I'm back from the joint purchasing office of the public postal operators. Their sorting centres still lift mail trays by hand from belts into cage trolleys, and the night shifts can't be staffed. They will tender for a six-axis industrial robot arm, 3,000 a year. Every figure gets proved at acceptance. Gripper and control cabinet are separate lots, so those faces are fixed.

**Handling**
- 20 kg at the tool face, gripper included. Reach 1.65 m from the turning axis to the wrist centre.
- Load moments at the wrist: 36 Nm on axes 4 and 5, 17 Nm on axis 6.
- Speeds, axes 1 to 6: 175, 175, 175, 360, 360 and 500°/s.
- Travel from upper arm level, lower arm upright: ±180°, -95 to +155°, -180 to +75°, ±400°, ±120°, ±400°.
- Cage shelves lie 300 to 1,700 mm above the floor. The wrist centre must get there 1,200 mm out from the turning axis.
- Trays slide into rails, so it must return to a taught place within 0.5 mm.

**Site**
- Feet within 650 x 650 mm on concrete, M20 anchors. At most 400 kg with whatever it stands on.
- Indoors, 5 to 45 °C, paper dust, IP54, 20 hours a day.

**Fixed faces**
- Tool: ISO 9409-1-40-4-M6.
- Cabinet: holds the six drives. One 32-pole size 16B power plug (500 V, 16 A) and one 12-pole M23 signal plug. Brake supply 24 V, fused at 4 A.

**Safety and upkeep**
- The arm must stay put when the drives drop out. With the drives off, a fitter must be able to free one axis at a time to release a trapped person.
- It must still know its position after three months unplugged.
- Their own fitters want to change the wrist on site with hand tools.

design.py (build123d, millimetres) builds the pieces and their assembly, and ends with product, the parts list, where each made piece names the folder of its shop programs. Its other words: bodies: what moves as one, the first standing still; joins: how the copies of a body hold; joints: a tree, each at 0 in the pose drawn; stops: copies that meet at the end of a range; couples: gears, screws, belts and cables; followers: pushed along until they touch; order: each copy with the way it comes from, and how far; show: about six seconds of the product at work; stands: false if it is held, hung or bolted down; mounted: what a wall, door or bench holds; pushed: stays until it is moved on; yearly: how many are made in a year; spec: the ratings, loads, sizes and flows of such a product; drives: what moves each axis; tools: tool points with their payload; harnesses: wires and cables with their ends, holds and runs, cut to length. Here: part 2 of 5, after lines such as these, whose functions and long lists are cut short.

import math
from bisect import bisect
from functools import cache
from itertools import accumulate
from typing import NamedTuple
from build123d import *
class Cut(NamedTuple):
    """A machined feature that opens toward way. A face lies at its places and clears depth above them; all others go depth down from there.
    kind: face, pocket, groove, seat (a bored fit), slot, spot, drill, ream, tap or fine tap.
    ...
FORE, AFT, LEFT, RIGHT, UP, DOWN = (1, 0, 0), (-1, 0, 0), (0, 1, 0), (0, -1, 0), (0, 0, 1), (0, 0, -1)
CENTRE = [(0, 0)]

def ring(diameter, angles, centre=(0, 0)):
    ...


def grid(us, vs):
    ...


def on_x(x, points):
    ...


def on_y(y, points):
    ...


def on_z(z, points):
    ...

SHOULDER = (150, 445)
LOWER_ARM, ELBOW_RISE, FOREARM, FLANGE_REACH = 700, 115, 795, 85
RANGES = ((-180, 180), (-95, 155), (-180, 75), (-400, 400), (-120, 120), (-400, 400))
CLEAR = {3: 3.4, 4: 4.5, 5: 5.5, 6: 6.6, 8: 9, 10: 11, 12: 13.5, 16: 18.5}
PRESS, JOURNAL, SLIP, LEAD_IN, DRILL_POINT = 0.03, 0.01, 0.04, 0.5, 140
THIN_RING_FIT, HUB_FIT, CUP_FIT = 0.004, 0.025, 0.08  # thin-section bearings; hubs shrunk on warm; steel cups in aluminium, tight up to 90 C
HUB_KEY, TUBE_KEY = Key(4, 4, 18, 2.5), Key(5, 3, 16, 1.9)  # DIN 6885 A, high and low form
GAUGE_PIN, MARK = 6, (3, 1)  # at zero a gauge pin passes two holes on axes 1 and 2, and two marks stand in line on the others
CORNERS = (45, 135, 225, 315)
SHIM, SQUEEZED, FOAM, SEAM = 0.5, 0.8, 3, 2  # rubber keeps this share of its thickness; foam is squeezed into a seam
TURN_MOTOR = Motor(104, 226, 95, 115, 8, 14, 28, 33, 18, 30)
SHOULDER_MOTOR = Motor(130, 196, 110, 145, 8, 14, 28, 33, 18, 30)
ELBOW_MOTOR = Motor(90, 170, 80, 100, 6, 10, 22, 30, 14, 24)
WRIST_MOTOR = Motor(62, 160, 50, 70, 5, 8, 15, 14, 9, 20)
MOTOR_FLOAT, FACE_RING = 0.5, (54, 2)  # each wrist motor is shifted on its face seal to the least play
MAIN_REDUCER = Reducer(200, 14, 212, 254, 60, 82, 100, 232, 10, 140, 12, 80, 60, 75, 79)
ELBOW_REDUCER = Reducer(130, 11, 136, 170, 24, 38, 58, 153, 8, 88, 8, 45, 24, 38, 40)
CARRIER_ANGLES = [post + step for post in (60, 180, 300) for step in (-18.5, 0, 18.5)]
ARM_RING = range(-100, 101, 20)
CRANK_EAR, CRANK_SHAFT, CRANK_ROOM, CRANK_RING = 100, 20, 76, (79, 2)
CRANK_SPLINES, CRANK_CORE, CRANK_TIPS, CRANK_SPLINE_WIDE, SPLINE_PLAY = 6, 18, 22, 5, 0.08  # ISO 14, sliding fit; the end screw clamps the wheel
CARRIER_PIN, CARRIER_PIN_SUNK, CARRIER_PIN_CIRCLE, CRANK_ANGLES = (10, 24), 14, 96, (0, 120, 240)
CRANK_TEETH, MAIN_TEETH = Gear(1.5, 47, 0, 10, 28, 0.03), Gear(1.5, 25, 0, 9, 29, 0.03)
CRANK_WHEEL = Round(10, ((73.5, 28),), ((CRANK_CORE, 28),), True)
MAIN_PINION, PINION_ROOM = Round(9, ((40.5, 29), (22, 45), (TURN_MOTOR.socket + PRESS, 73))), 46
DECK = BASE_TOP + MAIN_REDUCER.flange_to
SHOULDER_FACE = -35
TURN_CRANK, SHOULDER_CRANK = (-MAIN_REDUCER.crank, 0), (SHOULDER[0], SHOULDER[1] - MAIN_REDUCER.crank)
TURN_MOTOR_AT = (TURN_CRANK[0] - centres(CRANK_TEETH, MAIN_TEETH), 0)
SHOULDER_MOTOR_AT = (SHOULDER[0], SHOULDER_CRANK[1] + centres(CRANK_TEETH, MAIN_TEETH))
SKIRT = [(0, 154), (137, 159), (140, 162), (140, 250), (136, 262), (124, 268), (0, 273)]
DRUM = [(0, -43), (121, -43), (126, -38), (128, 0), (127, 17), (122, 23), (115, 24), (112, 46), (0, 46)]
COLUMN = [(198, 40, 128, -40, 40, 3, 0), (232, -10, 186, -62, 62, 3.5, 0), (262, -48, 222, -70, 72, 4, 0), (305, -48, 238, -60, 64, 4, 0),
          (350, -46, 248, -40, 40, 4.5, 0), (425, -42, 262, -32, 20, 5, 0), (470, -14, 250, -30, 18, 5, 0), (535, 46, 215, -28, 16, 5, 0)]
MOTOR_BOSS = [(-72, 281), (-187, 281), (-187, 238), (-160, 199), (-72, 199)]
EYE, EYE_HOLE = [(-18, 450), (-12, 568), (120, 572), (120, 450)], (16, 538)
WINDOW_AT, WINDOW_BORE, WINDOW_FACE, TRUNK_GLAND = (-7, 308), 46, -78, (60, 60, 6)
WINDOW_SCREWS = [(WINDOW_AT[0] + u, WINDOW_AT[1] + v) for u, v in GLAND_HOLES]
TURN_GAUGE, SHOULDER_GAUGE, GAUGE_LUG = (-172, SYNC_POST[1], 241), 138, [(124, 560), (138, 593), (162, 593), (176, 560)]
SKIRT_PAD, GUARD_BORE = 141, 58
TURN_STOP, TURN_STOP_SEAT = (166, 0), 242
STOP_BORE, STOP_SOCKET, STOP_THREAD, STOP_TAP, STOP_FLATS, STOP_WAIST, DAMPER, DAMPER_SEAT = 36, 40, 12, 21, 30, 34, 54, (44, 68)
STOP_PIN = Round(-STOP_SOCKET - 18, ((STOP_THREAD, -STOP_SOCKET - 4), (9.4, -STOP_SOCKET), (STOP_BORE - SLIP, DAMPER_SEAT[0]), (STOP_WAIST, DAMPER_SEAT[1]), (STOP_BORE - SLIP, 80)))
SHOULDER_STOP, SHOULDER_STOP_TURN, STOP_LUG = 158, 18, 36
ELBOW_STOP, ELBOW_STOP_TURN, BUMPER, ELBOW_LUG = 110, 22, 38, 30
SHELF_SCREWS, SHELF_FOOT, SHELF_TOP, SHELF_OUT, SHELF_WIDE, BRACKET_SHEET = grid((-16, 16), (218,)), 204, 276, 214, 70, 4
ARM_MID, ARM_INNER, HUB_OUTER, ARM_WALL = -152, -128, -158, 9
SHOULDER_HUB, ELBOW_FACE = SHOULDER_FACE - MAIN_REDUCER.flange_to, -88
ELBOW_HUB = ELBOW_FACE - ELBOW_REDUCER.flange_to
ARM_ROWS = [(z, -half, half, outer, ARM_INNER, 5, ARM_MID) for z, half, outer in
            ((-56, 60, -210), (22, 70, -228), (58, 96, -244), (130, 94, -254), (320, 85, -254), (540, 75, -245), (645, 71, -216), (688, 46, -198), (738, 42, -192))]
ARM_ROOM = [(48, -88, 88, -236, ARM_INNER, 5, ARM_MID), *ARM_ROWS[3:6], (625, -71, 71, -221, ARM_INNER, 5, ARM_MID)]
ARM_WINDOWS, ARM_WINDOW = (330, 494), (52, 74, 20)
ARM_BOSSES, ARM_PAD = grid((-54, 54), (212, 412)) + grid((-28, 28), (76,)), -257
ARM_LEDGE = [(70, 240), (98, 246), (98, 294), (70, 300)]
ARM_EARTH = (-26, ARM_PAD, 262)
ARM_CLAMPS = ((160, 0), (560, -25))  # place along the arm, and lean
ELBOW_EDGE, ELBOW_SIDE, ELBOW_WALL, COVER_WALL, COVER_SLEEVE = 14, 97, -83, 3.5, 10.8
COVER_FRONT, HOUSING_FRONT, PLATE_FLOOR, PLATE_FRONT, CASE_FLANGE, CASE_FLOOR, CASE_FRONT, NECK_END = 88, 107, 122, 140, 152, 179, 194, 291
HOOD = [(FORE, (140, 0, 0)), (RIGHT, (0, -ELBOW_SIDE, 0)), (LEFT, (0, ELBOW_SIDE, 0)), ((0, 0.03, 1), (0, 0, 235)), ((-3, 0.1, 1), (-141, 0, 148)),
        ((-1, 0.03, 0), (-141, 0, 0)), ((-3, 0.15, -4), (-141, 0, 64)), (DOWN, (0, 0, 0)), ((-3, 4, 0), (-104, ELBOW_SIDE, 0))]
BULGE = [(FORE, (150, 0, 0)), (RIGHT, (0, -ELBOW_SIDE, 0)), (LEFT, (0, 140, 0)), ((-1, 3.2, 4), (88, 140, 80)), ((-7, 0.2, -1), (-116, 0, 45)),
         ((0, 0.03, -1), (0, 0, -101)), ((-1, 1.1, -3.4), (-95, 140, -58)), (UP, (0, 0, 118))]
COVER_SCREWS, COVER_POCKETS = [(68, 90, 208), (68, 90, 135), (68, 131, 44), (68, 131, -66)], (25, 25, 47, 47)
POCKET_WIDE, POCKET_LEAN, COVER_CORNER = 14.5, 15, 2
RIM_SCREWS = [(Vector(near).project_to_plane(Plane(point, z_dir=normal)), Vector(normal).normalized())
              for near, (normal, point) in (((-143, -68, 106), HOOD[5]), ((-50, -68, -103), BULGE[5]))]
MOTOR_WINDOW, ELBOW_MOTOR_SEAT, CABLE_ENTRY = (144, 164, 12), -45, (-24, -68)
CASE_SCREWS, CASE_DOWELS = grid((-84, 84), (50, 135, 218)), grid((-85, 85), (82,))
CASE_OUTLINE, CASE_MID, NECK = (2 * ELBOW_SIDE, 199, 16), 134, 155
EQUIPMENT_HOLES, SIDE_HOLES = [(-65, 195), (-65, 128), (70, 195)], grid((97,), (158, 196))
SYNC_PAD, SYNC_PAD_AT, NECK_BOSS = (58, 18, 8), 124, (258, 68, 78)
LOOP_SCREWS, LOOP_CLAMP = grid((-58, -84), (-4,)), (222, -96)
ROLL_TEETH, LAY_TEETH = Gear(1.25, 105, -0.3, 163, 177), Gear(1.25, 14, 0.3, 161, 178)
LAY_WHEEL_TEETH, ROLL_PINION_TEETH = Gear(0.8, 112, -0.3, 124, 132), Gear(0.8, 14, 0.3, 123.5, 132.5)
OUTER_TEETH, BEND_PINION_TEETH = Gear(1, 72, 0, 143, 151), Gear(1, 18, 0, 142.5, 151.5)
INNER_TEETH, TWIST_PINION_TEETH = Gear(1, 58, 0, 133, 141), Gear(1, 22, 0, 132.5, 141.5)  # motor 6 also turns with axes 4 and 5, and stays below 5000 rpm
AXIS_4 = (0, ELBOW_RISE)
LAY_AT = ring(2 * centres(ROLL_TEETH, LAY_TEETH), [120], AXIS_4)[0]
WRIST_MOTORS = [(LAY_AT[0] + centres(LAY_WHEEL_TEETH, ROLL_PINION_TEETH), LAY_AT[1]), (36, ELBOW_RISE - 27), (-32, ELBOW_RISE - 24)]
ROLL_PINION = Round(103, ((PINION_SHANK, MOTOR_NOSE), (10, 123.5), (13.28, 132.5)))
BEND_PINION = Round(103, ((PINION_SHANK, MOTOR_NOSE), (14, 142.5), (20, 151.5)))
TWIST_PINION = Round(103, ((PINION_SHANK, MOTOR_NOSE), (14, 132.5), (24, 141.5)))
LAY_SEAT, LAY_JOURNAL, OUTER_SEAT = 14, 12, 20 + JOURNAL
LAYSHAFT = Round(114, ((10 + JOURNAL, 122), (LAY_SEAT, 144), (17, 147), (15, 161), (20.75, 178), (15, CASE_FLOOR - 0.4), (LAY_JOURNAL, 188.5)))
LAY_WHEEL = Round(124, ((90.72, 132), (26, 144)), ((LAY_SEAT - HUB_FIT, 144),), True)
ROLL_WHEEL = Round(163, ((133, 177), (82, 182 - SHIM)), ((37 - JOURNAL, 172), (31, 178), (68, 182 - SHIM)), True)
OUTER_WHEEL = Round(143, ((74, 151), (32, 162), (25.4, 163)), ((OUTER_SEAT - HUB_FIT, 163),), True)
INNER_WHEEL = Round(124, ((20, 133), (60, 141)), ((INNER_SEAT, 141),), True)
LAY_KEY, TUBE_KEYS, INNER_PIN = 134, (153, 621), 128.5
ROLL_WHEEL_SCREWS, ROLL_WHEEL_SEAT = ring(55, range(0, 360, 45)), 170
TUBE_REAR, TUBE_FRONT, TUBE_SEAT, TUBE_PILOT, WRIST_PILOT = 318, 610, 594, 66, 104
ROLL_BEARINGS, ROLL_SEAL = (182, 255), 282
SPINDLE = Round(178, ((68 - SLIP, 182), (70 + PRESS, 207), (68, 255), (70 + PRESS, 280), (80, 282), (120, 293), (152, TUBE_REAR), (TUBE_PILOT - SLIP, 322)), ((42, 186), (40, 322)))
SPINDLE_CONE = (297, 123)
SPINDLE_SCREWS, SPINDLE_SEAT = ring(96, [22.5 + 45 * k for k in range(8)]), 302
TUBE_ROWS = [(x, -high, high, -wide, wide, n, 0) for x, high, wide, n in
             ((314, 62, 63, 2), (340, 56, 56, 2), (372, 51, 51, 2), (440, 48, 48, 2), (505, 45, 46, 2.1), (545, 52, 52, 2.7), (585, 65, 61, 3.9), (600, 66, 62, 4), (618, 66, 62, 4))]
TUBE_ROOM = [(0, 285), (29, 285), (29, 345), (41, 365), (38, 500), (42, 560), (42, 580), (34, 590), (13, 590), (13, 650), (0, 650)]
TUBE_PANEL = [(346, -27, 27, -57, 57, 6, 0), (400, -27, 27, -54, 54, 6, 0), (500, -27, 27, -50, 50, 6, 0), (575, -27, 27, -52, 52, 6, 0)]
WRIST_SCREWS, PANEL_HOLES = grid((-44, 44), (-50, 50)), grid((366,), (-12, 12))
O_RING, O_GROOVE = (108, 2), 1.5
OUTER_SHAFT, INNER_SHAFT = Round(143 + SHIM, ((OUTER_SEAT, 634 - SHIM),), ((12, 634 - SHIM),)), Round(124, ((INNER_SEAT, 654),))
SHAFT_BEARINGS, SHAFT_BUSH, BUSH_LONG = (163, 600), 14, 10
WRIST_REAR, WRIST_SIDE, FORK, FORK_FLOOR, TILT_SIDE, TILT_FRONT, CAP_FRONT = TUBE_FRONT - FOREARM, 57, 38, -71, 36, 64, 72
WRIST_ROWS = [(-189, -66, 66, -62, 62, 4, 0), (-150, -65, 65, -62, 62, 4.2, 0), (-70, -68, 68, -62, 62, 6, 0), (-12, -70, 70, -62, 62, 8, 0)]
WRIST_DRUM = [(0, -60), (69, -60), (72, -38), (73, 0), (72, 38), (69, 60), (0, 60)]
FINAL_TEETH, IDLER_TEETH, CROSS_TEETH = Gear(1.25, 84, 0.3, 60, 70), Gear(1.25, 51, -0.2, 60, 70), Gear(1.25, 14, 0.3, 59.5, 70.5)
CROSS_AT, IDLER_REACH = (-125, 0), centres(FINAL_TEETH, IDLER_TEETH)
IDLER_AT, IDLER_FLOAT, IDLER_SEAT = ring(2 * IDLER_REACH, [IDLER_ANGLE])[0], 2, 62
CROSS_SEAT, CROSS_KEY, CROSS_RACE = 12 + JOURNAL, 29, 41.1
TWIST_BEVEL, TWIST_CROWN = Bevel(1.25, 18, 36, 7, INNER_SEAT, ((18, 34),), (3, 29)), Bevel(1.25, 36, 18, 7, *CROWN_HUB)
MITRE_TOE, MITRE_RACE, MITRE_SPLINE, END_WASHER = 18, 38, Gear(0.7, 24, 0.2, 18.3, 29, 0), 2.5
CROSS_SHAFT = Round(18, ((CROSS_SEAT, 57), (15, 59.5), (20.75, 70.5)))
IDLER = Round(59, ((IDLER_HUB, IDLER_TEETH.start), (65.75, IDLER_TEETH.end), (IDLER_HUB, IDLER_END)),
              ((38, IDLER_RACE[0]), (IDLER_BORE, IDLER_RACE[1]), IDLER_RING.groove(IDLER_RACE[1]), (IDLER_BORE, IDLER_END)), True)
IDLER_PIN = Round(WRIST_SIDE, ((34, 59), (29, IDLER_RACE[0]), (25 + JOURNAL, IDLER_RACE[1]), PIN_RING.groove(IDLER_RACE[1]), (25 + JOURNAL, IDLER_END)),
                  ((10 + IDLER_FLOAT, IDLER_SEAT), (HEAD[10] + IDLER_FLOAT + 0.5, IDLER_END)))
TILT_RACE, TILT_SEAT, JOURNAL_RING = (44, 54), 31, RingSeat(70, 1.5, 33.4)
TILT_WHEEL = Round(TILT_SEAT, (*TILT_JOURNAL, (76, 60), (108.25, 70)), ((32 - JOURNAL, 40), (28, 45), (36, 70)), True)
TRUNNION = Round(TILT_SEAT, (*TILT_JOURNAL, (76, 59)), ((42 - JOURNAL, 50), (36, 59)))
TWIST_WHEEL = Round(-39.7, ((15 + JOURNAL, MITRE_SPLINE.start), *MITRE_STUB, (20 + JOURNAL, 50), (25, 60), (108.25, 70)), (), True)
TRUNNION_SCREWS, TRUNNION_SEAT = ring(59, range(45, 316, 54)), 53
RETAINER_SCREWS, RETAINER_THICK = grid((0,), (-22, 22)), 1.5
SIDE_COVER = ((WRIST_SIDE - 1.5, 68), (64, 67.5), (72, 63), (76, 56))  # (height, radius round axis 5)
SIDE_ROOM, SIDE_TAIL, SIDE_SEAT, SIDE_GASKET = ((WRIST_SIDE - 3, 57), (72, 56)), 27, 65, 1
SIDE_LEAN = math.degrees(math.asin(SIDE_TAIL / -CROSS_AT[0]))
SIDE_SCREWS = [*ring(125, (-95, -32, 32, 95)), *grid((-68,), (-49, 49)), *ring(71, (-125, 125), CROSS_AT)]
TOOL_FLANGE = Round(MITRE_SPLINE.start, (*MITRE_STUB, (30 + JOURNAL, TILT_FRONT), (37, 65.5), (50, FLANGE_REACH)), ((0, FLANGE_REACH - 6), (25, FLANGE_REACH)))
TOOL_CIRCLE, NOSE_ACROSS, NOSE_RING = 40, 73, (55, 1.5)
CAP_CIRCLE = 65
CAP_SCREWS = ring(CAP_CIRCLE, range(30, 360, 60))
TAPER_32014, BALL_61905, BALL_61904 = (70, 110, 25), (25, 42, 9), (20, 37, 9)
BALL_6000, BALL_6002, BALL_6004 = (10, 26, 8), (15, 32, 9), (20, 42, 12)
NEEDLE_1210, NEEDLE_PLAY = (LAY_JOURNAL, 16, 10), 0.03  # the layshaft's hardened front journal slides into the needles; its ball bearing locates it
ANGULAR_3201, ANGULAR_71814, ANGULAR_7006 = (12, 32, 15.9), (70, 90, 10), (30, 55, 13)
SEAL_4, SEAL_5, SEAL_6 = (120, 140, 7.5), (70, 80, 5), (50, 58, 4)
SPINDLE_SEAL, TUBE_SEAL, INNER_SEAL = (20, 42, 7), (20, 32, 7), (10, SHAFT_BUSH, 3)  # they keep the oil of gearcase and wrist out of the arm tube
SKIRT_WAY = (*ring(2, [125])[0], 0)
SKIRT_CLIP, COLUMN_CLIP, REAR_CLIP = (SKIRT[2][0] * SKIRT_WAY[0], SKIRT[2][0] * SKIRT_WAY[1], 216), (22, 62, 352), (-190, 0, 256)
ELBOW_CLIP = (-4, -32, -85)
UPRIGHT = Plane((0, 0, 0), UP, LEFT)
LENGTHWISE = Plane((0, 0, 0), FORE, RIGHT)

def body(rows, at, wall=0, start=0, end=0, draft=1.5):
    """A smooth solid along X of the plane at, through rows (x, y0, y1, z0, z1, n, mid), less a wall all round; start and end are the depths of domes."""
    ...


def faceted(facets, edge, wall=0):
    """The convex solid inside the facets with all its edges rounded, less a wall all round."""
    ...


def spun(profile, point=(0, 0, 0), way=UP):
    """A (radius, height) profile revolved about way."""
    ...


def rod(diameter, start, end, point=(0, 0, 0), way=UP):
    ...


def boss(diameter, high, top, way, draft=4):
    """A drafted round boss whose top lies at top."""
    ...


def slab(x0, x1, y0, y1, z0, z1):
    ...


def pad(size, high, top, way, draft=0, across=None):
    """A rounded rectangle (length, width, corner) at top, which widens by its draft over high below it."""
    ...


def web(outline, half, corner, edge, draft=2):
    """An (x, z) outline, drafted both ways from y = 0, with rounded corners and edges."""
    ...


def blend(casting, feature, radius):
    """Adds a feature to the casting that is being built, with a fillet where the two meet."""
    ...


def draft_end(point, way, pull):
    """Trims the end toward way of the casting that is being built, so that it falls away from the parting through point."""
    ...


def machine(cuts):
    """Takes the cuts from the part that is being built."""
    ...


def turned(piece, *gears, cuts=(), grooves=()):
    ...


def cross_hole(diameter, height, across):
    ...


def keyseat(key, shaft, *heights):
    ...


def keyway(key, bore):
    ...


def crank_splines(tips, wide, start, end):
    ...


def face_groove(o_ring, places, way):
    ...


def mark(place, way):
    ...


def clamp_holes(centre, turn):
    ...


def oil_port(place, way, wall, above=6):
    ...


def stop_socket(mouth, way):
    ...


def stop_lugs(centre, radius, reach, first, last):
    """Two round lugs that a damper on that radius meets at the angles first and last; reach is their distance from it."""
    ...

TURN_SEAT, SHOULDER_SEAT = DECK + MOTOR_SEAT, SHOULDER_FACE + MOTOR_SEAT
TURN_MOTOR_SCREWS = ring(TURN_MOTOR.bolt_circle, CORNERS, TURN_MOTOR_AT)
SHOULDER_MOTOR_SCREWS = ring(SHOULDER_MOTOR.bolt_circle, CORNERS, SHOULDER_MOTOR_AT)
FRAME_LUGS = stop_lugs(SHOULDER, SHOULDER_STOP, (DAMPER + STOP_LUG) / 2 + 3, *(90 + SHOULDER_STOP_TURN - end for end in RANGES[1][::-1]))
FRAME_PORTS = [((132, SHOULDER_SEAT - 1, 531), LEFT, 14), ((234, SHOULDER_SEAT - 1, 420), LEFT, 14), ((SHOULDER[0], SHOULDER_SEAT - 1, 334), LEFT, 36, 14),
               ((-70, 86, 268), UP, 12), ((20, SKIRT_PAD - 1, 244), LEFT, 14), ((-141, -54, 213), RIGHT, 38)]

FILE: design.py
FRAME_CUTS = [
    Cut("pocket", 256, 5, on_z(DECK - 10, CENTRE), DOWN),
    Cut("seat", MAIN_REDUCER.plate, 5, on_z(DECK - 5, CENTRE), DOWN),
    Cut("pocket", CRANK_EAR + 2, 5, on_z(DECK - 5, [TURN_CRANK]), DOWN),
    Cut("pocket", CRANK_ROOM, 42, on_z(DECK, [TURN_CRANK]), DOWN),
    Cut("seat", GUARD_BORE, 22, on_z(DECK, CENTRE), DOWN),
    Cut("tap", 12, 24, on_z(DECK, ring(MAIN_REDUCER.carrier_circle, [180 + a for a in CARRIER_ANGLES])), DOWN),
    Cut("pocket", STOP_BORE + 8, 40, on_z(TURN_STOP_SEAT - 40, [TURN_STOP]), DOWN),
    *stop_socket((*TURN_STOP, TURN_STOP_SEAT), DOWN),
    Cut("pocket", (136, 136, 11), 5, on_z(TURN_SEAT + 5, [TURN_MOTOR_AT]), UP),
    Cut("seat", TURN_MOTOR.pilot, 6, on_z(TURN_SEAT, [TURN_MOTOR_AT]), UP),
    Cut("pocket", PINION_ROOM, 36, on_z(DECK + 42, [TURN_MOTOR_AT]), UP),
    Cut("tap", 8, 14, on_z(TURN_SEAT, TURN_MOTOR_SCREWS), UP),
    Cut("pocket", 258, 22, on_y(SHOULDER_FACE - 27, [SHOULDER]), RIGHT),
    Cut("seat", MAIN_REDUCER.plate, 5, on_y(SHOULDER_FACE - 5, [SHOULDER]), RIGHT),
    Cut("pocket", CRANK_EAR + 2, 5, on_y(SHOULDER_FACE - 5, [SHOULDER_CRANK]), RIGHT),
    Cut("pocket", CRANK_ROOM, 42, on_y(SHOULDER_FACE, [SHOULDER_CRANK]), RIGHT),
    Cut("tap", 12, 24, on_y(SHOULDER_FACE, ring(MAIN_REDUCER.carrier_circle, [270 + a for a in CARRIER_ANGLES], SHOULDER)), RIGHT),
    Cut("face", (100, 110, 2), 10, [(0, -SKIRT_PAD, 220)], RIGHT),
    Cut("tap", 6, 14, on_y(-SKIRT_PAD, SHELF_SCREWS), RIGHT),
    Cut("pocket", 232, 12, on_y(SHOULDER_SEAT + 12, [SHOULDER]), LEFT),
    Cut("seat", SHOULDER_MOTOR.pilot, 6, on_y(SHOULDER_SEAT, [SHOULDER_MOTOR_AT]), LEFT),
    Cut("pocket", PINION_ROOM, 36, on_y(SHOULDER_FACE + 42, [SHOULDER_MOTOR_AT]), LEFT),
    Cut("tap", 8, 14, on_y(SHOULDER_SEAT, SHOULDER_MOTOR_SCREWS), LEFT),
    Cut("pocket", 28, 34, on_y(17, [EYE_HOLE]), LEFT),
    Cut("face", (100, 110, 2), 10, [(0, SKIRT_PAD, 220)], LEFT),
    Cut("spot", 20, 4, [(COLUMN_CLIP[0], COLUMN_CLIP[1] + 4, COLUMN_CLIP[2])], LEFT),
    Cut("tap", 6, 13, [COLUMN_CLIP], LEFT),
    Cut("tap", 12, 16, [(20, SKIRT_PAD, 212)], LEFT),
    *(cut for port in FRAME_PORTS for cut in oil_port(*port)),
    Cut("pocket", (92, 84, 11), 4, [(WINDOW_AT[0], WINDOW_FACE - 4, WINDOW_AT[1] + 9)], RIGHT),
    Cut("tap", 5, 11, on_y(WINDOW_FACE, WINDOW_SCREWS), RIGHT),
    Cut("ream", GAUGE_PIN, 34, [(SHOULDER[0], 16, SHOULDER[1] + SHOULDER_GAUGE)], LEFT),
    Cut("ream", GAUGE_PIN, 15, [(TURN_GAUGE[0] - 11, *TURN_GAUGE[1:])], AFT),
    Cut("tap", 6, 13, [REAR_CLIP], AFT),
    Cut("tap", 6, 14, [tuple(Vector(SKIRT_CLIP) + SKIRT_WAY)], SKIRT_WAY),
]


@cache
def frame_casting():
    with BuildPart() as frame:
        add(body(COLUMN, UPRIGHT))
        blend(frame, Rot(0, 0, 90) * spun(SKIRT), 8)
        add(spun(DRUM, *on_y(0, [SHOULDER]), LEFT))
        add(web(MOTOR_BOSS, 56, 6, 3))
        add(web(EYE, 13, 30, 5))
        add(web(GAUGE_LUG, 16, 6, 3))
        add(boss(20, 50, (TURN_GAUGE[0], TURN_GAUGE[1] - 10, TURN_GAUGE[2]), RIGHT, 2))
        add(pad((68, 82, 10), 72, (WINDOW_AT[0], WINDOW_FACE - 2.5, WINDOW_AT[1] - 7), RIGHT, 2))
        for place in on_y(-76, FRAME_LUGS):
            add(boss(STOP_LUG, 74, place, RIGHT, 2))
        for way in (LEFT, RIGHT):
            add(pad((72, 57, 10), 20, (0, way[1] * (SKIRT_PAD + 3), 228.5), way, 6))
        blend(frame, boss(18, 50, (COLUMN_CLIP[0], COLUMN_CLIP[1] + 2, COLUMN_CLIP[2]), LEFT, 6), 8)
        add(boss(16, 6, REAR_CLIP, AFT, 20))
    return frame.part


@cache
def frame_rooms():
    """The oil rooms of axes 1 and 2, and the cable way through the column."""
    with BuildPart() as turn:
        add(spun([(40, 234), (128, 234), (128, 250), (120, 257), (40, 259)]))
        add(rod(54, 236, 262, (*TURN_MOTOR_AT, 0)))
        add(rod(TURN_MOTOR.pilot - 12, 262, 310, (*TURN_MOTOR_AT, 0)))
        add([rod(24, 225, 270, (*place, 0)) for place in TURN_MOTOR_SCREWS], mode=Mode.SUBTRACT)
        add(rod(CRANK_ROOM - 8, 180, 240, (*TURN_CRANK, 0)))
        add(spun([(0, 125), (131, 125), (130, 188), (126, 192), (0, 192)]))
        add(rod(51, 180, 300))
        add(rod(WINDOW_BORE, -26, 110, *on_y(0, [WINDOW_AT]), RIGHT))
        add(web([(-20, 268), (202, 268), (218, 308), (-20, 308)], 46, 14, 12))
        add(Pos(0, -3, 0) * web([(-24, 290), (122, 290), (112, 322), (66, 350), (40, 385), (-24, 385)], 19, 12, 8))
        add(rod(58, 260, 320, (*TURN_STOP, 0)), mode=Mode.SUBTRACT)
    with BuildPart() as shoulder:
        add(spun([(0, -1), (104, -1), (104, 12), (100, 30), (0, 30)], *on_y(0, [SHOULDER]), LEFT))
        add([rod(24, -5, 35, place, LEFT) for place in on_y(0, SHOULDER_MOTOR_SCREWS)], mode=Mode.SUBTRACT)
        add(rod(SHOULDER_MOTOR.pilot - 10, 10, 75, *on_y(0, [SHOULDER_MOTOR_AT]), LEFT))
        add(rod(CRANK_ROOM - 8, -80, 6, *on_y(0, [SHOULDER_CRANK]), LEFT))
    return [turn.part, shoulder.part]


def make_frame():
    with BuildPart() as frame:
        add(frame_casting())
        add(frame_rooms(), mode=Mode.SUBTRACT)
        machine(FRAME_CUTS)
    return frame.part


# ======== Lower arm

ELBOW = (0, LOWER_ARM)
SHOULDER_RING = ring(MAIN_REDUCER.flange_circle, [270 + a for a in ARM_RING])
ELBOW_RING = ring(ELBOW_REDUCER.flange_circle, [90 + a for a in ARM_RING], ELBOW)
SHOULDER_RING_SEAT, ELBOW_RING_SEAT, ARM_STOP_SEAT = HUB_OUTER + 11, HUB_OUTER + 8, -127
SHOULDER_STOP_AT = ring(2 * SHOULDER_STOP, [90 + SHOULDER_STOP_TURN])
ELBOW_STOP_AT = ring(2 * ELBOW_STOP, [270 - ELBOW_STOP_TURN], ELBOW)
STOP_BOSSES = ((52, SHOULDER_STOP_AT), (38, ELBOW_STOP_AT))
ARM_MARK = mark((0, ELBOW_HUB - 6, LOWER_ARM + 88), UP)
ARM_PORTS = [(place, RIGHT) for place in on_y(HUB_OUTER, ring(104, (50, 130), ELBOW))]
ARM_CUTS = [
    Cut("face", 270, 8, on_y(SHOULDER_HUB, CENTRE), LEFT),
    Cut("face", 270, 8, on_y(ELBOW_HUB, [ELBOW]), LEFT),
    Cut("seat", MAIN_REDUCER.case, 20, on_y(SHOULDER_HUB, CENTRE), LEFT),
    Cut("seat", ELBOW_REDUCER.case, 22, on_y(ELBOW_HUB, [ELBOW]), LEFT),
    *(Cut("pocket", across + 6, 4, on_y(ARM_STOP_SEAT + 4, at), LEFT) for across, at in STOP_BOSSES),
    *stop_socket(*on_y(ARM_STOP_SEAT, SHOULDER_STOP_AT), LEFT),
    Cut("ream", GAUGE_PIN, 12, [(0, ARM_INNER, SHOULDER_GAUGE)], LEFT),
    Cut("tap", 12, 23, on_y(ARM_STOP_SEAT, ELBOW_STOP_AT), LEFT),
    Cut("drill", CLEAR[10], 44, on_y(SHOULDER_HUB, SHOULDER_RING), LEFT),
    Cut("drill", CLEAR[8], 35, on_y(ELBOW_HUB, ELBOW_RING), LEFT),
    Cut("face", 76, 6, [*on_y(ARM_PAD, ARM_BOSSES + [(0, z) for z, _ in ARM_CLAMPS]), ARM_EARTH], RIGHT),
    Cut("tap", 6, 14, [ARM_EARTH], RIGHT),
    Cut("spot", 17.5, 12, on_y(SHOULDER_RING_SEAT - 12, SHOULDER_RING), RIGHT),
    Cut("spot", 14, 9, on_y(ELBOW_RING_SEAT - 9, ELBOW_RING), RIGHT),
    Cut("tap", 8, 12, on_y(ARM_PAD, ARM_BOSSES), RIGHT),
    Cut("tap", 6, 12, on_y(ARM_PAD, [hole for z, lean in ARM_CLAMPS for hole in clamp_holes((0, z), 90 + lean)]), RIGHT),
    *(cut for place, way in ARM_PORTS for cut in oil_port(place, way, 10)),
]


@cache
def lower_arm_casting():
    with BuildPart() as arm:
        add(body(ARM_ROWS, UPRIGHT, start=60, end=40))
        for centre, radius, face in ((CENTRE[0], 130, SHOULDER_HUB), (ELBOW, 89, ELBOW_HUB)):
            add(spun([(0, HUB_OUTER - 14), (radius - 26, HUB_OUTER), (radius - 3, HUB_OUTER), (radius, ARM_MID - 0.2), (radius - 1.5, face + 3), (0, face + 3)], *on_y(0, [centre]), LEFT))
        for across, at in STOP_BOSSES:
            add(boss(across, 16, *on_y(ARM_STOP_SEAT + 2, at), LEFT, 15))
        add(Pos(0, ARM_MID + 0.2, 0) * web(ARM_LEDGE, 14, 5, 3))
        blend(arm, boss(16, 12, Vector(ARM_EARTH) - (0, 2, 0), RIGHT, 10), 3)
        for place in on_y(ARM_PAD - 2, ARM_BOSSES):
            blend(arm, boss(24, 30, place, RIGHT, 10), 5)
        for z, lean in ARM_CLAMPS:
            blend(arm, Pos(0, ARM_PAD - 2, z) * Rot(0, -lean, 0) * pad((58, 36, 8), 26, (0, 0, 0), RIGHT, 12), 3)
    return arm.part


@cache
def lower_arm_room():
    with BuildPart() as room:
        add(body(ARM_ROOM, UPRIGHT, wall=ARM_WALL, start=50, end=45))
        add(rod(236, -147, -100, way=LEFT), mode=Mode.SUBTRACT)
        add(boss(23, 136, *on_y(ARM_PAD, SHOULDER_STOP_AT), RIGHT, 8), mode=Mode.SUBTRACT)  # a pillar ties the stop pin to both walls
        add(boss(32, 44, *on_y(-162, ELBOW_STOP_AT), RIGHT), mode=Mode.SUBTRACT)
        add(pad((56, 24, 10), 20, (0, ARM_PAD + 20, ARM_CLAMPS[0][0]), LEFT, 10), mode=Mode.SUBTRACT)
        for z in ARM_WINDOWS:
            add(pad(ARM_WINDOW, 46, (0, ARM_INNER + 26, z), LEFT, 2))
    return room.part


def hub_rooms():
    """A dry pocket behind the shoulder's reducer, and the oil room of the elbow's."""
    return [rod(bore, -16, 40, (0, face, z), LEFT) + pad(dish, deep - 15, (0, face - deep, z + shift), RIGHT, 6)
            for z, face, bore, dish, shift, deep in ((0, SHOULDER_HUB, 204, (96, 46, 18), 11, 76), (LOWER_ARM - 4, ELBOW_HUB, 122, (70, 42, 20), -22, 56))]


def make_lower_arm():
    with BuildPart() as arm:
        add(lower_arm_casting())
        add([lower_arm_room(), *hub_rooms()], mode=Mode.SUBTRACT)
        machine([*ARM_CUTS, ARM_MARK])
    return arm.part


# ======== Elbow housing, cover, motor plate and gearcase

ELBOW_LUGS = stop_lugs((0, 0), ELBOW_STOP, (BUMPER + ELBOW_LUG) / 2 + 3, *(270 - ELBOW_STOP_TURN + end for end in RANGES[2]))
ELBOW_MOTOR_SCREWS = ring(ELBOW_MOTOR.bolt_circle, CORNERS)
COVER_LUGS = [(x, y - COVER_WALL, z) for x, y, z in COVER_SCREWS]
HOUSING_CUTS = [
    Cut("face", (280, 350, 2), 14, [(HOUSING_FRONT, 10, 68)], FORE),
    Cut("tap", 8, 22, on_x(HOUSING_FRONT, CASE_SCREWS), FORE),
    Cut("ream", 6, 10, on_x(HOUSING_FRONT, CASE_DOWELS), FORE),
    Cut("tap", 6, 14, on_x(HOUSING_FRONT, LOOP_SCREWS), FORE),
    Cut("fine tap", 25, 23, on_x(HOUSING_FRONT, [CABLE_ENTRY]), FORE),
    Cut("seat", ELBOW_REDUCER.plate, ELBOW_SIDE + ELBOW_FACE, on_y(-ELBOW_SIDE, CENTRE), RIGHT),
    Cut("pocket", 40, 47, on_y(ELBOW_FACE, CENTRE), RIGHT),
    Cut("tap", 8, 18, on_y(ELBOW_FACE, ring(ELBOW_REDUCER.carrier_circle, [90 + a for a in CARRIER_ANGLES])), RIGHT),
    Cut("ream", CARRIER_PIN[0], CARRIER_PIN_SUNK + 1, on_y(ELBOW_FACE, ring(CARRIER_PIN_CIRCLE, [90 + a for a in CRANK_ANGLES])), RIGHT),
    Cut("pocket", (70, 30, 11), 3, [(0, -ELBOW_SIDE - 6, SYNC_PAD_AT)], RIGHT),
    Cut("slot", (SYNC_PAD[1] + 8, MARK[0], UP), MARK[1], [(0, -ELBOW_SIDE - 3, SYNC_PAD_AT)], RIGHT),
    Cut("tap", 8, 10, on_y(-ELBOW_SIDE - 3, grid((-18, 18), (SYNC_PAD_AT,))), RIGHT),
    Cut("tap", 6, 8, on_y(ELBOW_SIDE, SIDE_HOLES), LEFT),
    Cut("pocket", 34, 3, on_y(-ELBOW_SIDE - 6, EQUIPMENT_HOLES), RIGHT),
    Cut("tap", 8, 10, on_y(-ELBOW_SIDE - 3, EQUIPMENT_HOLES), RIGHT),
    Cut("pocket", (94, 94, 11), 4, on_y(ELBOW_MOTOR_SEAT + 4, CENTRE), LEFT),
    Cut("seat", ELBOW_MOTOR.pilot, 5, on_y(ELBOW_MOTOR_SEAT, CENTRE), LEFT),
    Cut("tap", 6, 13, on_y(ELBOW_MOTOR_SEAT, ELBOW_MOTOR_SCREWS), LEFT),
    Cut("pocket", 24, 3, [(x, y + 3, z) for x, y, z in (*COVER_LUGS, ELBOW_CLIP)], LEFT),
    Cut("tap", 6, 17, [*COVER_LUGS, ELBOW_CLIP], LEFT),
]
RIM_TAPS = [Cut("tap", 6, 18, [point - way * COVER_WALL], tuple(way)) for point, way in RIM_SCREWS]
RIM_HOLES = [Cut("drill", COVER_SLEEVE, COVER_WALL + 2, [point], tuple(way)) for point, way in RIM_SCREWS]


@cache
def elbow_skin(wall=0):
    return faceted(HOOD, ELBOW_EDGE, wall) + faceted(BULGE, ELBOW_EDGE, wall)


@cache
def elbow_housing_casting():
    with BuildPart() as housing:
        add(elbow_skin())
        add(cover_side(0), mode=Mode.SUBTRACT)
        blend(housing, pad((112, 112, 26), 46, (0, ELBOW_MOTOR_SEAT + 3, 0), LEFT, 3), 8)
        add(pad((66, 90, 8), 38, (64, ELBOW_MOTOR_SEAT - 5, 0), LEFT, 3))  # a bridge carries the arm from the front wall to the hub
        for place in on_y(-120, ELBOW_LUGS):
            blend(housing, boss(ELBOW_LUG, 28, place, RIGHT, 3), 5)
        for place in on_y(-ELBOW_SIDE - 5, EQUIPMENT_HOLES):
            blend(housing, boss(26, 8, place, RIGHT, 20), 3)
        blend(housing, pad(SYNC_PAD, 8, (0, -ELBOW_SIDE - 5, SYNC_PAD_AT), RIGHT, 20), 3)
        blend(housing, boss(16, 55, Vector(ELBOW_CLIP) + (0, 2, 0), LEFT, 2), 3)
        for x, y, z in COVER_LUGS:
            add(pad((COVER_FRONT - x + 22, 22, 9), 13, ((x + COVER_FRONT) / 2, y - 1, z), LEFT))
            add(boss(18, 4, (x, y + 2, z), LEFT))
        for point, way in RIM_SCREWS:
            add(pad((14, 24, 3), 30, point - way * (COVER_WALL + 7.4) + (0, 11, 0), LEFT, 1.72, (way.X, 0, way.Z)))
        draft_end((HOUSING_FRONT + 5.8, ELBOW_WALL, 0), FORE, LEFT)
    return housing.part


def motor_window():
    return pad(MOTOR_WINDOW, 60, (COVER_FRONT + 60, 0, CASE_MID), FORE)


def make_elbow_housing():
    with BuildPart() as housing:
        add(elbow_housing_casting())
        add(motor_window(), mode=Mode.SUBTRACT)
        machine(HOUSING_CUTS + RIM_TAPS)
    return housing.part


def screw_pockets(wall=0):
    """The cover's tapered screw pockets, rounded at their floors and grown by a wall."""
    grow, pockets = wall * math.tan(math.radians(45 - POCKET_LEAN / 2)), []
    for (x, y, z), long in zip(COVER_SCREWS, COVER_POCKETS):
        with BuildPart() as pocket:
            add(pad((long + 2 * grow, POCKET_WIDE + 2 * grow, 6 + grow), 16, (x + (POCKET_WIDE - long) / 2, y - wall, z), RIGHT, POCKET_LEAN))
            fillet(pocket.faces().sort_by(Axis.Y)[0].edges(), COVER_CORNER + wall)
        pockets.append(pocket.part)
    return pockets


def cover_holes():
    return [rod(COVER_SLEEVE, -COVER_WALL - 1, 1, (x, y, z), LEFT) for x, y, z in COVER_SCREWS]


def cover_side(gap=SEAM):
    return slab(-200, COVER_FRONT - gap, ELBOW_WALL + gap, 200, -200, 300)


@cache
def cover_outside():
    """The cover as a solid, with the crease between hood and bulge rounded."""
    skins = [faceted(facets, ELBOW_EDGE).shell() for facets in (HOOD, BULGE)]
    with BuildPart() as outside:
        add(elbow_skin())
        add(cover_side(), mode=Mode.INTERSECT)
        fillet([edge for edge in outside.edges() if all(skin.distance_to(edge @ 0.5) < 0.01 for skin in skins)], COVER_CORNER)
    return outside.part


@cache
def cover_moulding():
    with BuildPart() as cover:
        add(cover_outside())
        offset(amount=-COVER_WALL, openings=[cover.faces().sort_by(Axis.X)[-1], cover.faces().sort_by(Axis.Y)[0]])
        for cup in screw_pockets(COVER_WALL):
            blend(cover, cup & elbow_skin(COVER_WALL / 2), COVER_CORNER)
        add(screw_pockets(), mode=Mode.SUBTRACT)
    return cover.part


def make_rear_cover():
    with BuildPart() as cover:
        add(cover_moulding())
        add(cover_holes(), mode=Mode.SUBTRACT)
        machine(RIM_HOLES)
    return cover.part


def make_cover_seal():
    """Foam tape on the cover's rim, as it lies squeezed into the seam."""
    with BuildPart() as seal:
        add(elbow_skin())
        add(elbow_skin(COVER_WALL), mode=Mode.SUBTRACT)
        add(cover_side(0), mode=Mode.INTERSECT)
        add(cover_side(), mode=Mode.SUBTRACT)
    return seal.part


def gear_room(mouth, floor, way):
    """The room round the roll wheel, the lay wheel and their pinions."""
    with BuildPart() as room:
        for centre, diameter in ((AXIS_4, 139), (LAY_AT, 96), ((32, 181), 84)):
            add(boss(diameter, abs(mouth - floor), (floor, *centre), way, 2))
    return room.part


WRIST_MOTOR_SCREWS = [place for centre in WRIST_MOTORS for place in ring(WRIST_MOTOR.bolt_circle, CORNERS, centre)]
PLATE_CUTS = [
    Cut("face", (210, 210, 2), 6, [(PLATE_FRONT, 0, CASE_MID)], FORE),
    Cut("seat", BALL_6000[1] - JOURNAL, BALL_6000[2], on_x(PLATE_FLOOR, [LAY_AT]), FORE),
    Cut("pocket", 20, 1, on_x(PLATE_FLOOR - BALL_6000[2], [LAY_AT]), FORE),
    Cut("drill", CLEAR[8], 37, on_x(PLATE_FRONT, CASE_SCREWS), FORE),
    Cut("ream", 6, 32, on_x(PLATE_FRONT, CASE_DOWELS), FORE),
    Cut("face", (210, 210, 2), 6, [(HOUSING_FRONT, 0, CASE_MID)], AFT),
    Cut("seat", WRIST_MOTOR.pilot + MOTOR_FLOAT, 4, on_x(HOUSING_FRONT, WRIST_MOTORS), AFT),
    face_groove(FACE_RING, on_x(HOUSING_FRONT, WRIST_MOTORS), AFT),
    Cut("spot", 14, 9, on_x(HOUSING_FRONT - 3, CASE_SCREWS), AFT),  # room for the fixture's screw heads
    Cut("spot", 8, 3, on_x(HOUSING_FRONT, CASE_DOWELS), AFT),
    Cut("pocket", TWIST_PINION.outside[-1][0] + 4, 12, on_x(HOUSING_FRONT + 4, WRIST_MOTORS), AFT),  # the widest pinion passes through
    Cut("tap", 5, 10, on_x(HOUSING_FRONT, WRIST_MOTOR_SCREWS), AFT),
]


@cache
def motor_plate_casting():
    with BuildPart() as plate:
        add(pad(CASE_OUTLINE, PLATE_FRONT - HOUSING_FRONT + 4, (PLATE_FRONT + 2, 0, CASE_MID), FORE, -2))
        add(gear_room(PLATE_FRONT + 3, PLATE_FLOOR, AFT), mode=Mode.SUBTRACT)
    return plate.part


def make_motor_plate():
    with BuildPart() as plate:
        add(motor_plate_casting())
        machine(PLATE_CUTS)
    return plate.part


CASE_PORTS = [((CASE_FRONT - 1, -20, 208), FORE), ((156, 0, 36.5), DOWN)]
NECK_MARK = mark((NECK_END - 4, 0, ELBOW_RISE + NECK / 2 - 0.8), UP)
CASE_CUTS = [
    Cut("face", (210, 210, 2), 6, [(PLATE_FRONT, 0, CASE_MID)], AFT),
    Cut("seat", TAPER_32014[1] - CUP_FIT, ROLL_BEARINGS[0] + TAPER_32014[2] - CASE_FLOOR, on_x(CASE_FLOOR, [AXIS_4]), AFT),
    Cut("seat", NEEDLE_1210[1] - PRESS, NEEDLE_1210[2], on_x(CASE_FLOOR, [LAY_AT]), AFT),
    Cut("drill", CLEAR[8], 15, on_x(PLATE_FRONT, CASE_SCREWS), AFT),
    Cut("ream", 6, 9, on_x(PLATE_FRONT, CASE_DOWELS), AFT),
    Cut("face", NECK + 10, 6, on_x(NECK_END, [AXIS_4]), FORE),
    Cut("seat", SEAL_4[1], NECK_END - ROLL_SEAL, on_x(NECK_END, [AXIS_4]), FORE),
    Cut("pocket", 128, 2, on_x(ROLL_SEAL, [AXIS_4]), FORE),
    Cut("seat", TAPER_32014[1] - CUP_FIT, TAPER_32014[2], on_x(ROLL_SEAL - 2, [AXIS_4]), FORE),
    Cut("spot", 14, CASE_FRONT - CASE_FLANGE + 8, on_x(CASE_FRONT + 8, CASE_SCREWS), FORE),
    *oil_port(*CASE_PORTS[0], 14), *oil_port(*CASE_PORTS[1], 9),
]


@cache
def gearcase_outside():
    rear = PLATE_FRONT - 2
    with BuildPart() as case:
        add(faceted([(FORE, (CASE_FRONT, 0, 0)), (AFT, (100, 0, 0)), ((0.04, 1, 0), (rear, ELBOW_SIDE - 1, 0)), ((0.04, -1, 0), (rear, 1 - ELBOW_SIDE, 0)),
                     ((0.04, 0, 1), (rear, 0, 232)), ((0.1, 0, -1), (rear, 0, 98))], ELBOW_EDGE))
        split(bisect_by=Plane.YZ.offset(rear))
        add(pad(CASE_OUTLINE, CASE_FLANGE + 2 - rear, (rear, 0, CASE_MID), AFT, -2))
        blend(case, spun([(0, rear), (NECK / 2 + 2, rear), (NECK / 2 - 1, NECK_END + 3), (0, NECK_END + 3)], (0, *AXIS_4), FORE), 8)
        add(spun([(0, CASE_FLANGE - NECK_BOSS[0]), (17, CASE_FLANGE - NECK_BOSS[0]), (13, -4), (9, 0), (0, 0)], NECK_BOSS, FORE))
    return case.part


@cache
def gearcase_room():
    with BuildPart() as room:
        add(gear_room(PLATE_FRONT - 3, CASE_FLOOR, FORE))
        add(spun([(0, 170), (51, 170), (51, 214), (64, 222), (64, 240), (51, 248), (51, 320), (0, 320)], (0, *AXIS_4), FORE))
    return room.part


def make_gearcase():
    with BuildPart() as case:
        add(gearcase_outside())
        add(gearcase_room(), mode=Mode.SUBTRACT)
        machine([*CASE_CUTS, NECK_MARK])
    return case.part


# ======== Arm tube

TUBE_CUTS = [
    Cut("face", 170, 8, on_x(TUBE_FRONT + 4, CENTRE), FORE),
    Cut("groove", (WRIST_PILOT - SLIP, 170), 4, on_x(TUBE_FRONT + 4, CENTRE), FORE),
    Cut("seat", BALL_61904[1] - JOURNAL, TUBE_FRONT + 4 - SHAFT_BEARINGS[1], on_x(TUBE_FRONT + 4, CENTRE), FORE),
    Cut("drill", CLEAR[8], 17, on_x(TUBE_FRONT, WRIST_SCREWS), FORE),
    Cut("face", 130, 8, on_x(TUBE_REAR, CENTRE), AFT),
    Cut("seat", TUBE_PILOT, 6, on_x(TUBE_REAR, CENTRE), AFT),
    Cut("tap", 8, 16, on_x(TUBE_REAR, SPINDLE_SCREWS), AFT),
    Cut("seat", TUBE_SEAL[1], TUBE_SEAL[2] + 0.5, on_x(SHAFT_BEARINGS[1], CENTRE), FORE),
    *(face_groove(O_RING, on_x(x, CENTRE), way) for x, way in ((TUBE_REAR, AFT), (TUBE_FRONT, FORE))),
    *(Cut(kind, size, depth, on_y(y * way[1], PANEL_HOLES), way) for way in (LEFT, RIGHT) for kind, size, depth, y in (("spot", 12, 3, 58), ("tap", 6, 7, 55))),
    *(Cut("pocket", (70, 40, 6), 28, on_y(63 * way[1], grid((TUBE_SEAT - 35,), (-57, 57))), way) for way in (LEFT, RIGHT)),
]


@cache
def arm_tube_casting():
    with BuildPart() as tube:
        add(body(TUBE_ROWS, LENGTHWISE, draft=1.1))
        draft_end((TUBE_REAR - 3.5, 0, 0), AFT, LEFT)
        draft_end((TUBE_FRONT + 7.5, 0, 0), FORE, LEFT)
        add(body(TUBE_PANEL, LENGTHWISE))
    return tube.part


def make_arm_tube():
    with BuildPart() as tube:
        add(arm_tube_casting())
        add(spun(TUBE_ROOM, way=FORE), mode=Mode.SUBTRACT)
        machine(TUBE_CUTS)
    return tube.part


# ======== Wrist housing, side covers and tilting body

WRIST_PORT, WRIST_MARK = ((-135, 0, 63), UP), mark((71.5, FORK + 4, 0), FORE)
WRIST_CUTS = [
    Cut("face", 170, 10, on_x(WRIST_REAR, CENTRE), AFT),
    Cut("seat", WRIST_PILOT, 6, on_x(WRIST_REAR, CENTRE), AFT),
    Cut("tap", 8, 16, on_x(WRIST_REAR, WRIST_SCREWS), AFT),
    *(cut for way in (LEFT, RIGHT) for cut in (
        Cut("pocket", (260, 170, 11), 6, [(-39, way[1] * (WRIST_SIDE + 6), 0)], way),
        Cut("seat", ANGULAR_71814[1] - THIN_RING_FIT, WRIST_SIDE - TILT_RACE[0], on_y(way[1] * WRIST_SIDE, CENTRE), way),
        Cut("seat", SEAL_5[1], 8, on_y(way[1] * TILT_RACE[0], CENTRE), way),
        Cut("seat", ANGULAR_3201[1] - JOURNAL, ANGULAR_3201[2], on_y(way[1] * WRIST_SIDE, [CROSS_AT]), way),
        Cut("pocket", 27, 6, on_y(way[1] * (WRIST_SIDE - ANGULAR_3201[2]), [CROSS_AT]), way),
        Cut("tap", 10, 26, on_y(way[1] * WRIST_SIDE, [IDLER_AT]), way),
        Cut("tap", 4, 10, on_y(way[1] * WRIST_SIDE, SIDE_SCREWS + [(CROSS_AT[0], z) for _, z in RETAINER_SCREWS]), way))),
    *oil_port(*WRIST_PORT, 12),
]


@cache
def wrist_housing_casting():
    with BuildPart() as wrist:
        add(body(WRIST_ROWS, LENGTHWISE, draft=1.2))
        draft_end((WRIST_REAR - 3.5, 0, 0), AFT, LEFT)
        add(spun(WRIST_DRUM, way=LEFT))
    return wrist.part


@cache
def wrist_rooms():
    with BuildPart() as fork:
        add(pad((2 * FORK, 190, 4), 170, (FORK_FLOOR, 0, 0), AFT))
        add(rod(72, -80, 80, way=LEFT))
    with BuildPart() as chamber:
        add(pad((100, 112, 20), 84, (FORK_FLOOR - 6, 0, 0), FORE))
        for way in (LEFT, RIGHT):
            add(boss(54, 16, (CROSS_AT[0], -37 * way[1], 0), way), mode=Mode.SUBTRACT)
            add(boss(32, 18, (IDLER_AT[0], -35 * way[1], IDLER_AT[1]), way), mode=Mode.SUBTRACT)
        add(boss(22, 8, Vector(WRIST_PORT[0]) - (0, 0, 12), DOWN), mode=Mode.SUBTRACT)
        add(rod(98, WRIST_REAR - 35, -156, way=FORE))
    return [fork.part, chamber.part]


def make_wrist_housing():
    with BuildPart() as wrist:
        add(wrist_housing_casting())
        add(wrist_rooms(), mode=Mode.SUBTRACT)
        machine([*WRIST_CUTS, WRIST_MARK])
    return wrist.part


def pear(levels):
    """A solid round axis 5 and the cross shaft, through (height, radius) levels."""
    with BuildPart() as solid:
        for height, radius in levels:
            nose = ring(2 * radius, (-90 - SIDE_LEAN, 0, 90 + SIDE_LEAN))
            tail = ring(2 * (radius - SIDE_TAIL), (90 + SIDE_LEAN, 180, 270 - SIDE_LEAN), CROSS_AT)
            with BuildSketch(Plane.XY.offset(height)):
                with BuildLine():
                    ThreePointArc(*nose)
                    Line(nose[2], tail[0])
                    ThreePointArc(*tail)
                    Line(tail[2], nose[0])
                make_face()
        loft(ruled=True)
    return solid.part


SIDE_COVER_CUTS = [
    Cut("face", (250, 150, 2), 5, [(-49, 0, WRIST_SIDE)], DOWN),
    Cut("drill", CLEAR[4], 10, on_z(WRIST_SIDE, SIDE_SCREWS), DOWN),
    Cut("spot", 8, 12, on_z(SIDE_SEAT + 12, SIDE_SCREWS), UP),
]


@cache
def side_cover_casting():
    with BuildPart() as cover:
        add(pear(SIDE_COVER))
        add(boss(68, 3, (0, 0, SIDE_COVER[-1][0] + 2), UP, 40))
        add(pad((86, 5, 2), 2, (-96, 0, SIDE_COVER[-1][0] + 1.5), UP, 30))
        add(pear(SIDE_ROOM), mode=Mode.SUBTRACT)
    return cover.part


def make_side_cover():
    with BuildPart() as cover:
        add(side_cover_casting())
        machine(SIDE_COVER_CUTS)
    return cover.part


def make_side_gasket():
    with BuildPart() as gasket:
        for levels, mode in ((SIDE_COVER, Mode.ADD), (SIDE_ROOM, Mode.SUBTRACT)):
            add(pear([(height, levels[0][1]) for height in (0, SIDE_GASKET)]), mode=mode)
        pierce(CLEAR[4], on_z(0, SIDE_SCREWS), UP)
    return gasket.part


FLANGE_SEAT, NOSE_GROOVE = 2 * ANGULAR_7006[2] + SHIM, SQUEEZED * NOSE_RING[1]
TILT_CUTS = [
    *(cut for way in (LEFT, RIGHT) for cut in (
        Cut("face", 150, 10, on_y(way[1] * TILT_SIDE, CENTRE), way),
        Cut("seat", JOURNAL_RING.pilot + SLIP / 2, TILT_SIDE - TILT_SEAT, on_y(way[1] * TILT_SIDE, CENTRE), way),
        Cut("pocket", 50, TILT_SEAT + 0.5, on_y(way[1] * TILT_SEAT, CENTRE), way),
        Cut("tap", 5, 9.5, on_y(way[1] * TILT_SEAT, TRUNNION_SCREWS), way))),
    Cut("face", 80, 10, on_x(TILT_FRONT, CENTRE), FORE),
    Cut("pocket", NOSE_RING[0] + 4, NOSE_GROOVE, on_x(TILT_FRONT, CENTRE), FORE),
    Cut("seat", ANGULAR_7006[1] - JOURNAL, FLANGE_SEAT - NOSE_GROOVE, on_x(TILT_FRONT - NOSE_GROOVE, CENTRE), FORE),
    Cut("tap", 3, 10, on_x(TILT_FRONT, CAP_SCREWS), FORE),
    Cut("pocket", 49.5, 26, on_x(TILT_FRONT - FLANGE_SEAT, CENTRE), FORE),
]

@cache
def tilt_body_casting():
    with BuildPart() as tilt:
        add(spun([(0, -40), (42.4, -40), (48, -33), (48, 33), (42.4, 40), (0, 40)], way=LEFT))
        add(rod(NOSE_ACROSS, 0, TILT_FRONT + 4, way=FORE))
        for way, reach in ((LEFT, TILT_SIDE), (RIGHT, TILT_SIDE), (FORE, TILT_FRONT)):
            draft_end(Vector(way) * (reach + 3), way, UP)
    return tilt.part


def make_tilt_body():
    with BuildPart() as tilt:
        add(tilt_body_casting())
        machine(TILT_CUTS)
    return tilt.part


# ======== Gears, shafts and other turned pieces

LAYSHAFT_CUTS = [keyseat(HUB_KEY, LAY_SEAT, LAY_KEY)]
INNER_WHEEL_CUTS = [cross_hole(3, INNER_PIN, 20)]
ROLL_WHEEL_CUTS = [Cut("spot", 11, ROLL_WHEEL_SEAT - ROLL_WHEEL.start, on_z(ROLL_WHEEL.start, ROLL_WHEEL_SCREWS), DOWN),
                   Cut("drill", CLEAR[6], 9, on_z(ROLL_WHEEL_SEAT, ROLL_WHEEL_SCREWS), DOWN)]
SPINDLE_CUTS = [Cut("tap", 6, 14, on_z(SPINDLE.start, ROLL_WHEEL_SCREWS), DOWN),
                Cut("spot", 14, SPINDLE_SEAT - ROLL_SEAL, on_z(ROLL_SEAL, SPINDLE_SCREWS), DOWN),
                Cut("drill", CLEAR[8], 17, on_z(TUBE_REAR, SPINDLE_SCREWS), UP)]
SPINDLE_MARK = mark((0, SPINDLE.outside[-2][0] / 2, SPINDLE_CONE[0] - 1.5), LEFT)
APEX = FOREARM + CROSS_AT[0]
INNER_PINS = (INNER_PIN, APEX - TWIST_BEVEL.drive[1])
OUTER_SHAFT_CUTS = [keyseat(TUBE_KEY, OUTER_SHAFT.outside[0][0], *TUBE_KEYS)]
BUSH_SEATS = [Cut("ream", SHAFT_BUSH, BUSH_LONG + INNER_SEAL[2] + 0.5, on_z(end, CENTRE), way) for end, way in ((OUTER_SHAFT.start, DOWN), (OUTER_SHAFT.outside[0][1], UP))]
INNER_SHAFT_CUTS = [cross_hole(3, z, 10) for z in INNER_PINS]
CROSS_SHAFT_CUTS = [keyseat(HUB_KEY, CROSS_SEAT, CROSS_KEY)]
TWIST_WHEEL_CUTS = [Cut("drill", 10, 11, on_z(FINAL_TEETH.end, TRUNNION_SCREWS), UP), Cut("tap", 6, 15, on_z(TWIST_WHEEL.start, CENTRE), DOWN)]
TILT_WHEEL_CUTS, TRUNNION_CUTS = ([Cut("spot", 9.5, top - TRUNNION_SEAT, on_z(top, TRUNNION_SCREWS), UP), Cut("drill", CLEAR[5], TRUNNION_SEAT - TILT_SEAT + 1, on_z(TRUNNION_SEAT, TRUNNION_SCREWS), UP)]
                                  for top in (TILT_WHEEL.outside[-1][1], TRUNNION.outside[-1][1]))
TOOL_FLANGE_CUTS = [Cut("tap", 6, 12, on_z(FLANGE_REACH, ring(TOOL_CIRCLE, CORNERS)), UP), Cut("ream", 6, 8, on_z(FLANGE_REACH, ring(TOOL_CIRCLE, [90])), UP),
                    Cut("tap", 8, 16, on_z(TOOL_FLANGE.start, CENTRE), DOWN), mark((SEAL_6[0] / 2, 0, CAP_FRONT + 4), FORE)]
NOSE_CAP_CUTS = [Cut("drill", CLEAR[3], 9, on_z(CAP_FRONT, CAP_SCREWS), UP), mark((CAP_CIRCLE / 2, 0, CAP_FRONT), UP)]
STOP_PIN_CUTS = [Cut("pocket", (16, 44, 7), 10, on_z(STOP_PIN.outside[-1][1], grid((-STOP_FLATS / 2 - 8, STOP_FLATS / 2 + 8), (0,))), UP)]


def make_crank_wheel():
    return turned(CRANK_WHEEL, CRANK_TEETH, grooves=crank_splines(CRANK_TIPS, CRANK_SPLINE_WIDE, 0, 40))


def make_main_pinion():
    return turned(MAIN_PINION, MAIN_TEETH)


def make_roll_pinion():
    return turned(ROLL_PINION, ROLL_PINION_TEETH)


def make_bend_pinion():
    return turned(BEND_PINION, BEND_PINION_TEETH)


def make_twist_pinion():
    return turned(TWIST_PINION, TWIST_PINION_TEETH)


def make_layshaft():
    return turned(LAYSHAFT, LAY_TEETH, cuts=LAYSHAFT_CUTS)


def make_lay_wheel():
    return turned(LAY_WHEEL, LAY_WHEEL_TEETH, grooves=[keyway(HUB_KEY, LAY_SEAT)])


def make_roll_wheel():
    return turned(ROLL_WHEEL, ROLL_TEETH, cuts=ROLL_WHEEL_CUTS)


def make_outer_wheel():
    return turned(OUTER_WHEEL, OUTER_TEETH, grooves=[keyway(TUBE_KEY, OUTER_WHEEL.inside[0][0])])


def make_inner_wheel():
    return turned(INNER_WHEEL, INNER_TEETH, cuts=INNER_WHEEL_CUTS)


def make_cross_shaft():
    return turned(CROSS_SHAFT, CROSS_TEETH, cuts=CROSS_SHAFT_CUTS)


def make_idler():
    return turned(IDLER, IDLER_TEETH)


def make_idler_pin():
    return turned(IDLER_PIN)


def make_tilt_wheel():
    return turned(TILT_WHEEL, FINAL_TEETH, cuts=TILT_WHEEL_CUTS)


def make_twist_wheel():
    return turned(TWIST_WHEEL, FINAL_TEETH, MITRE_SPLINE, cuts=TWIST_WHEEL_CUTS)
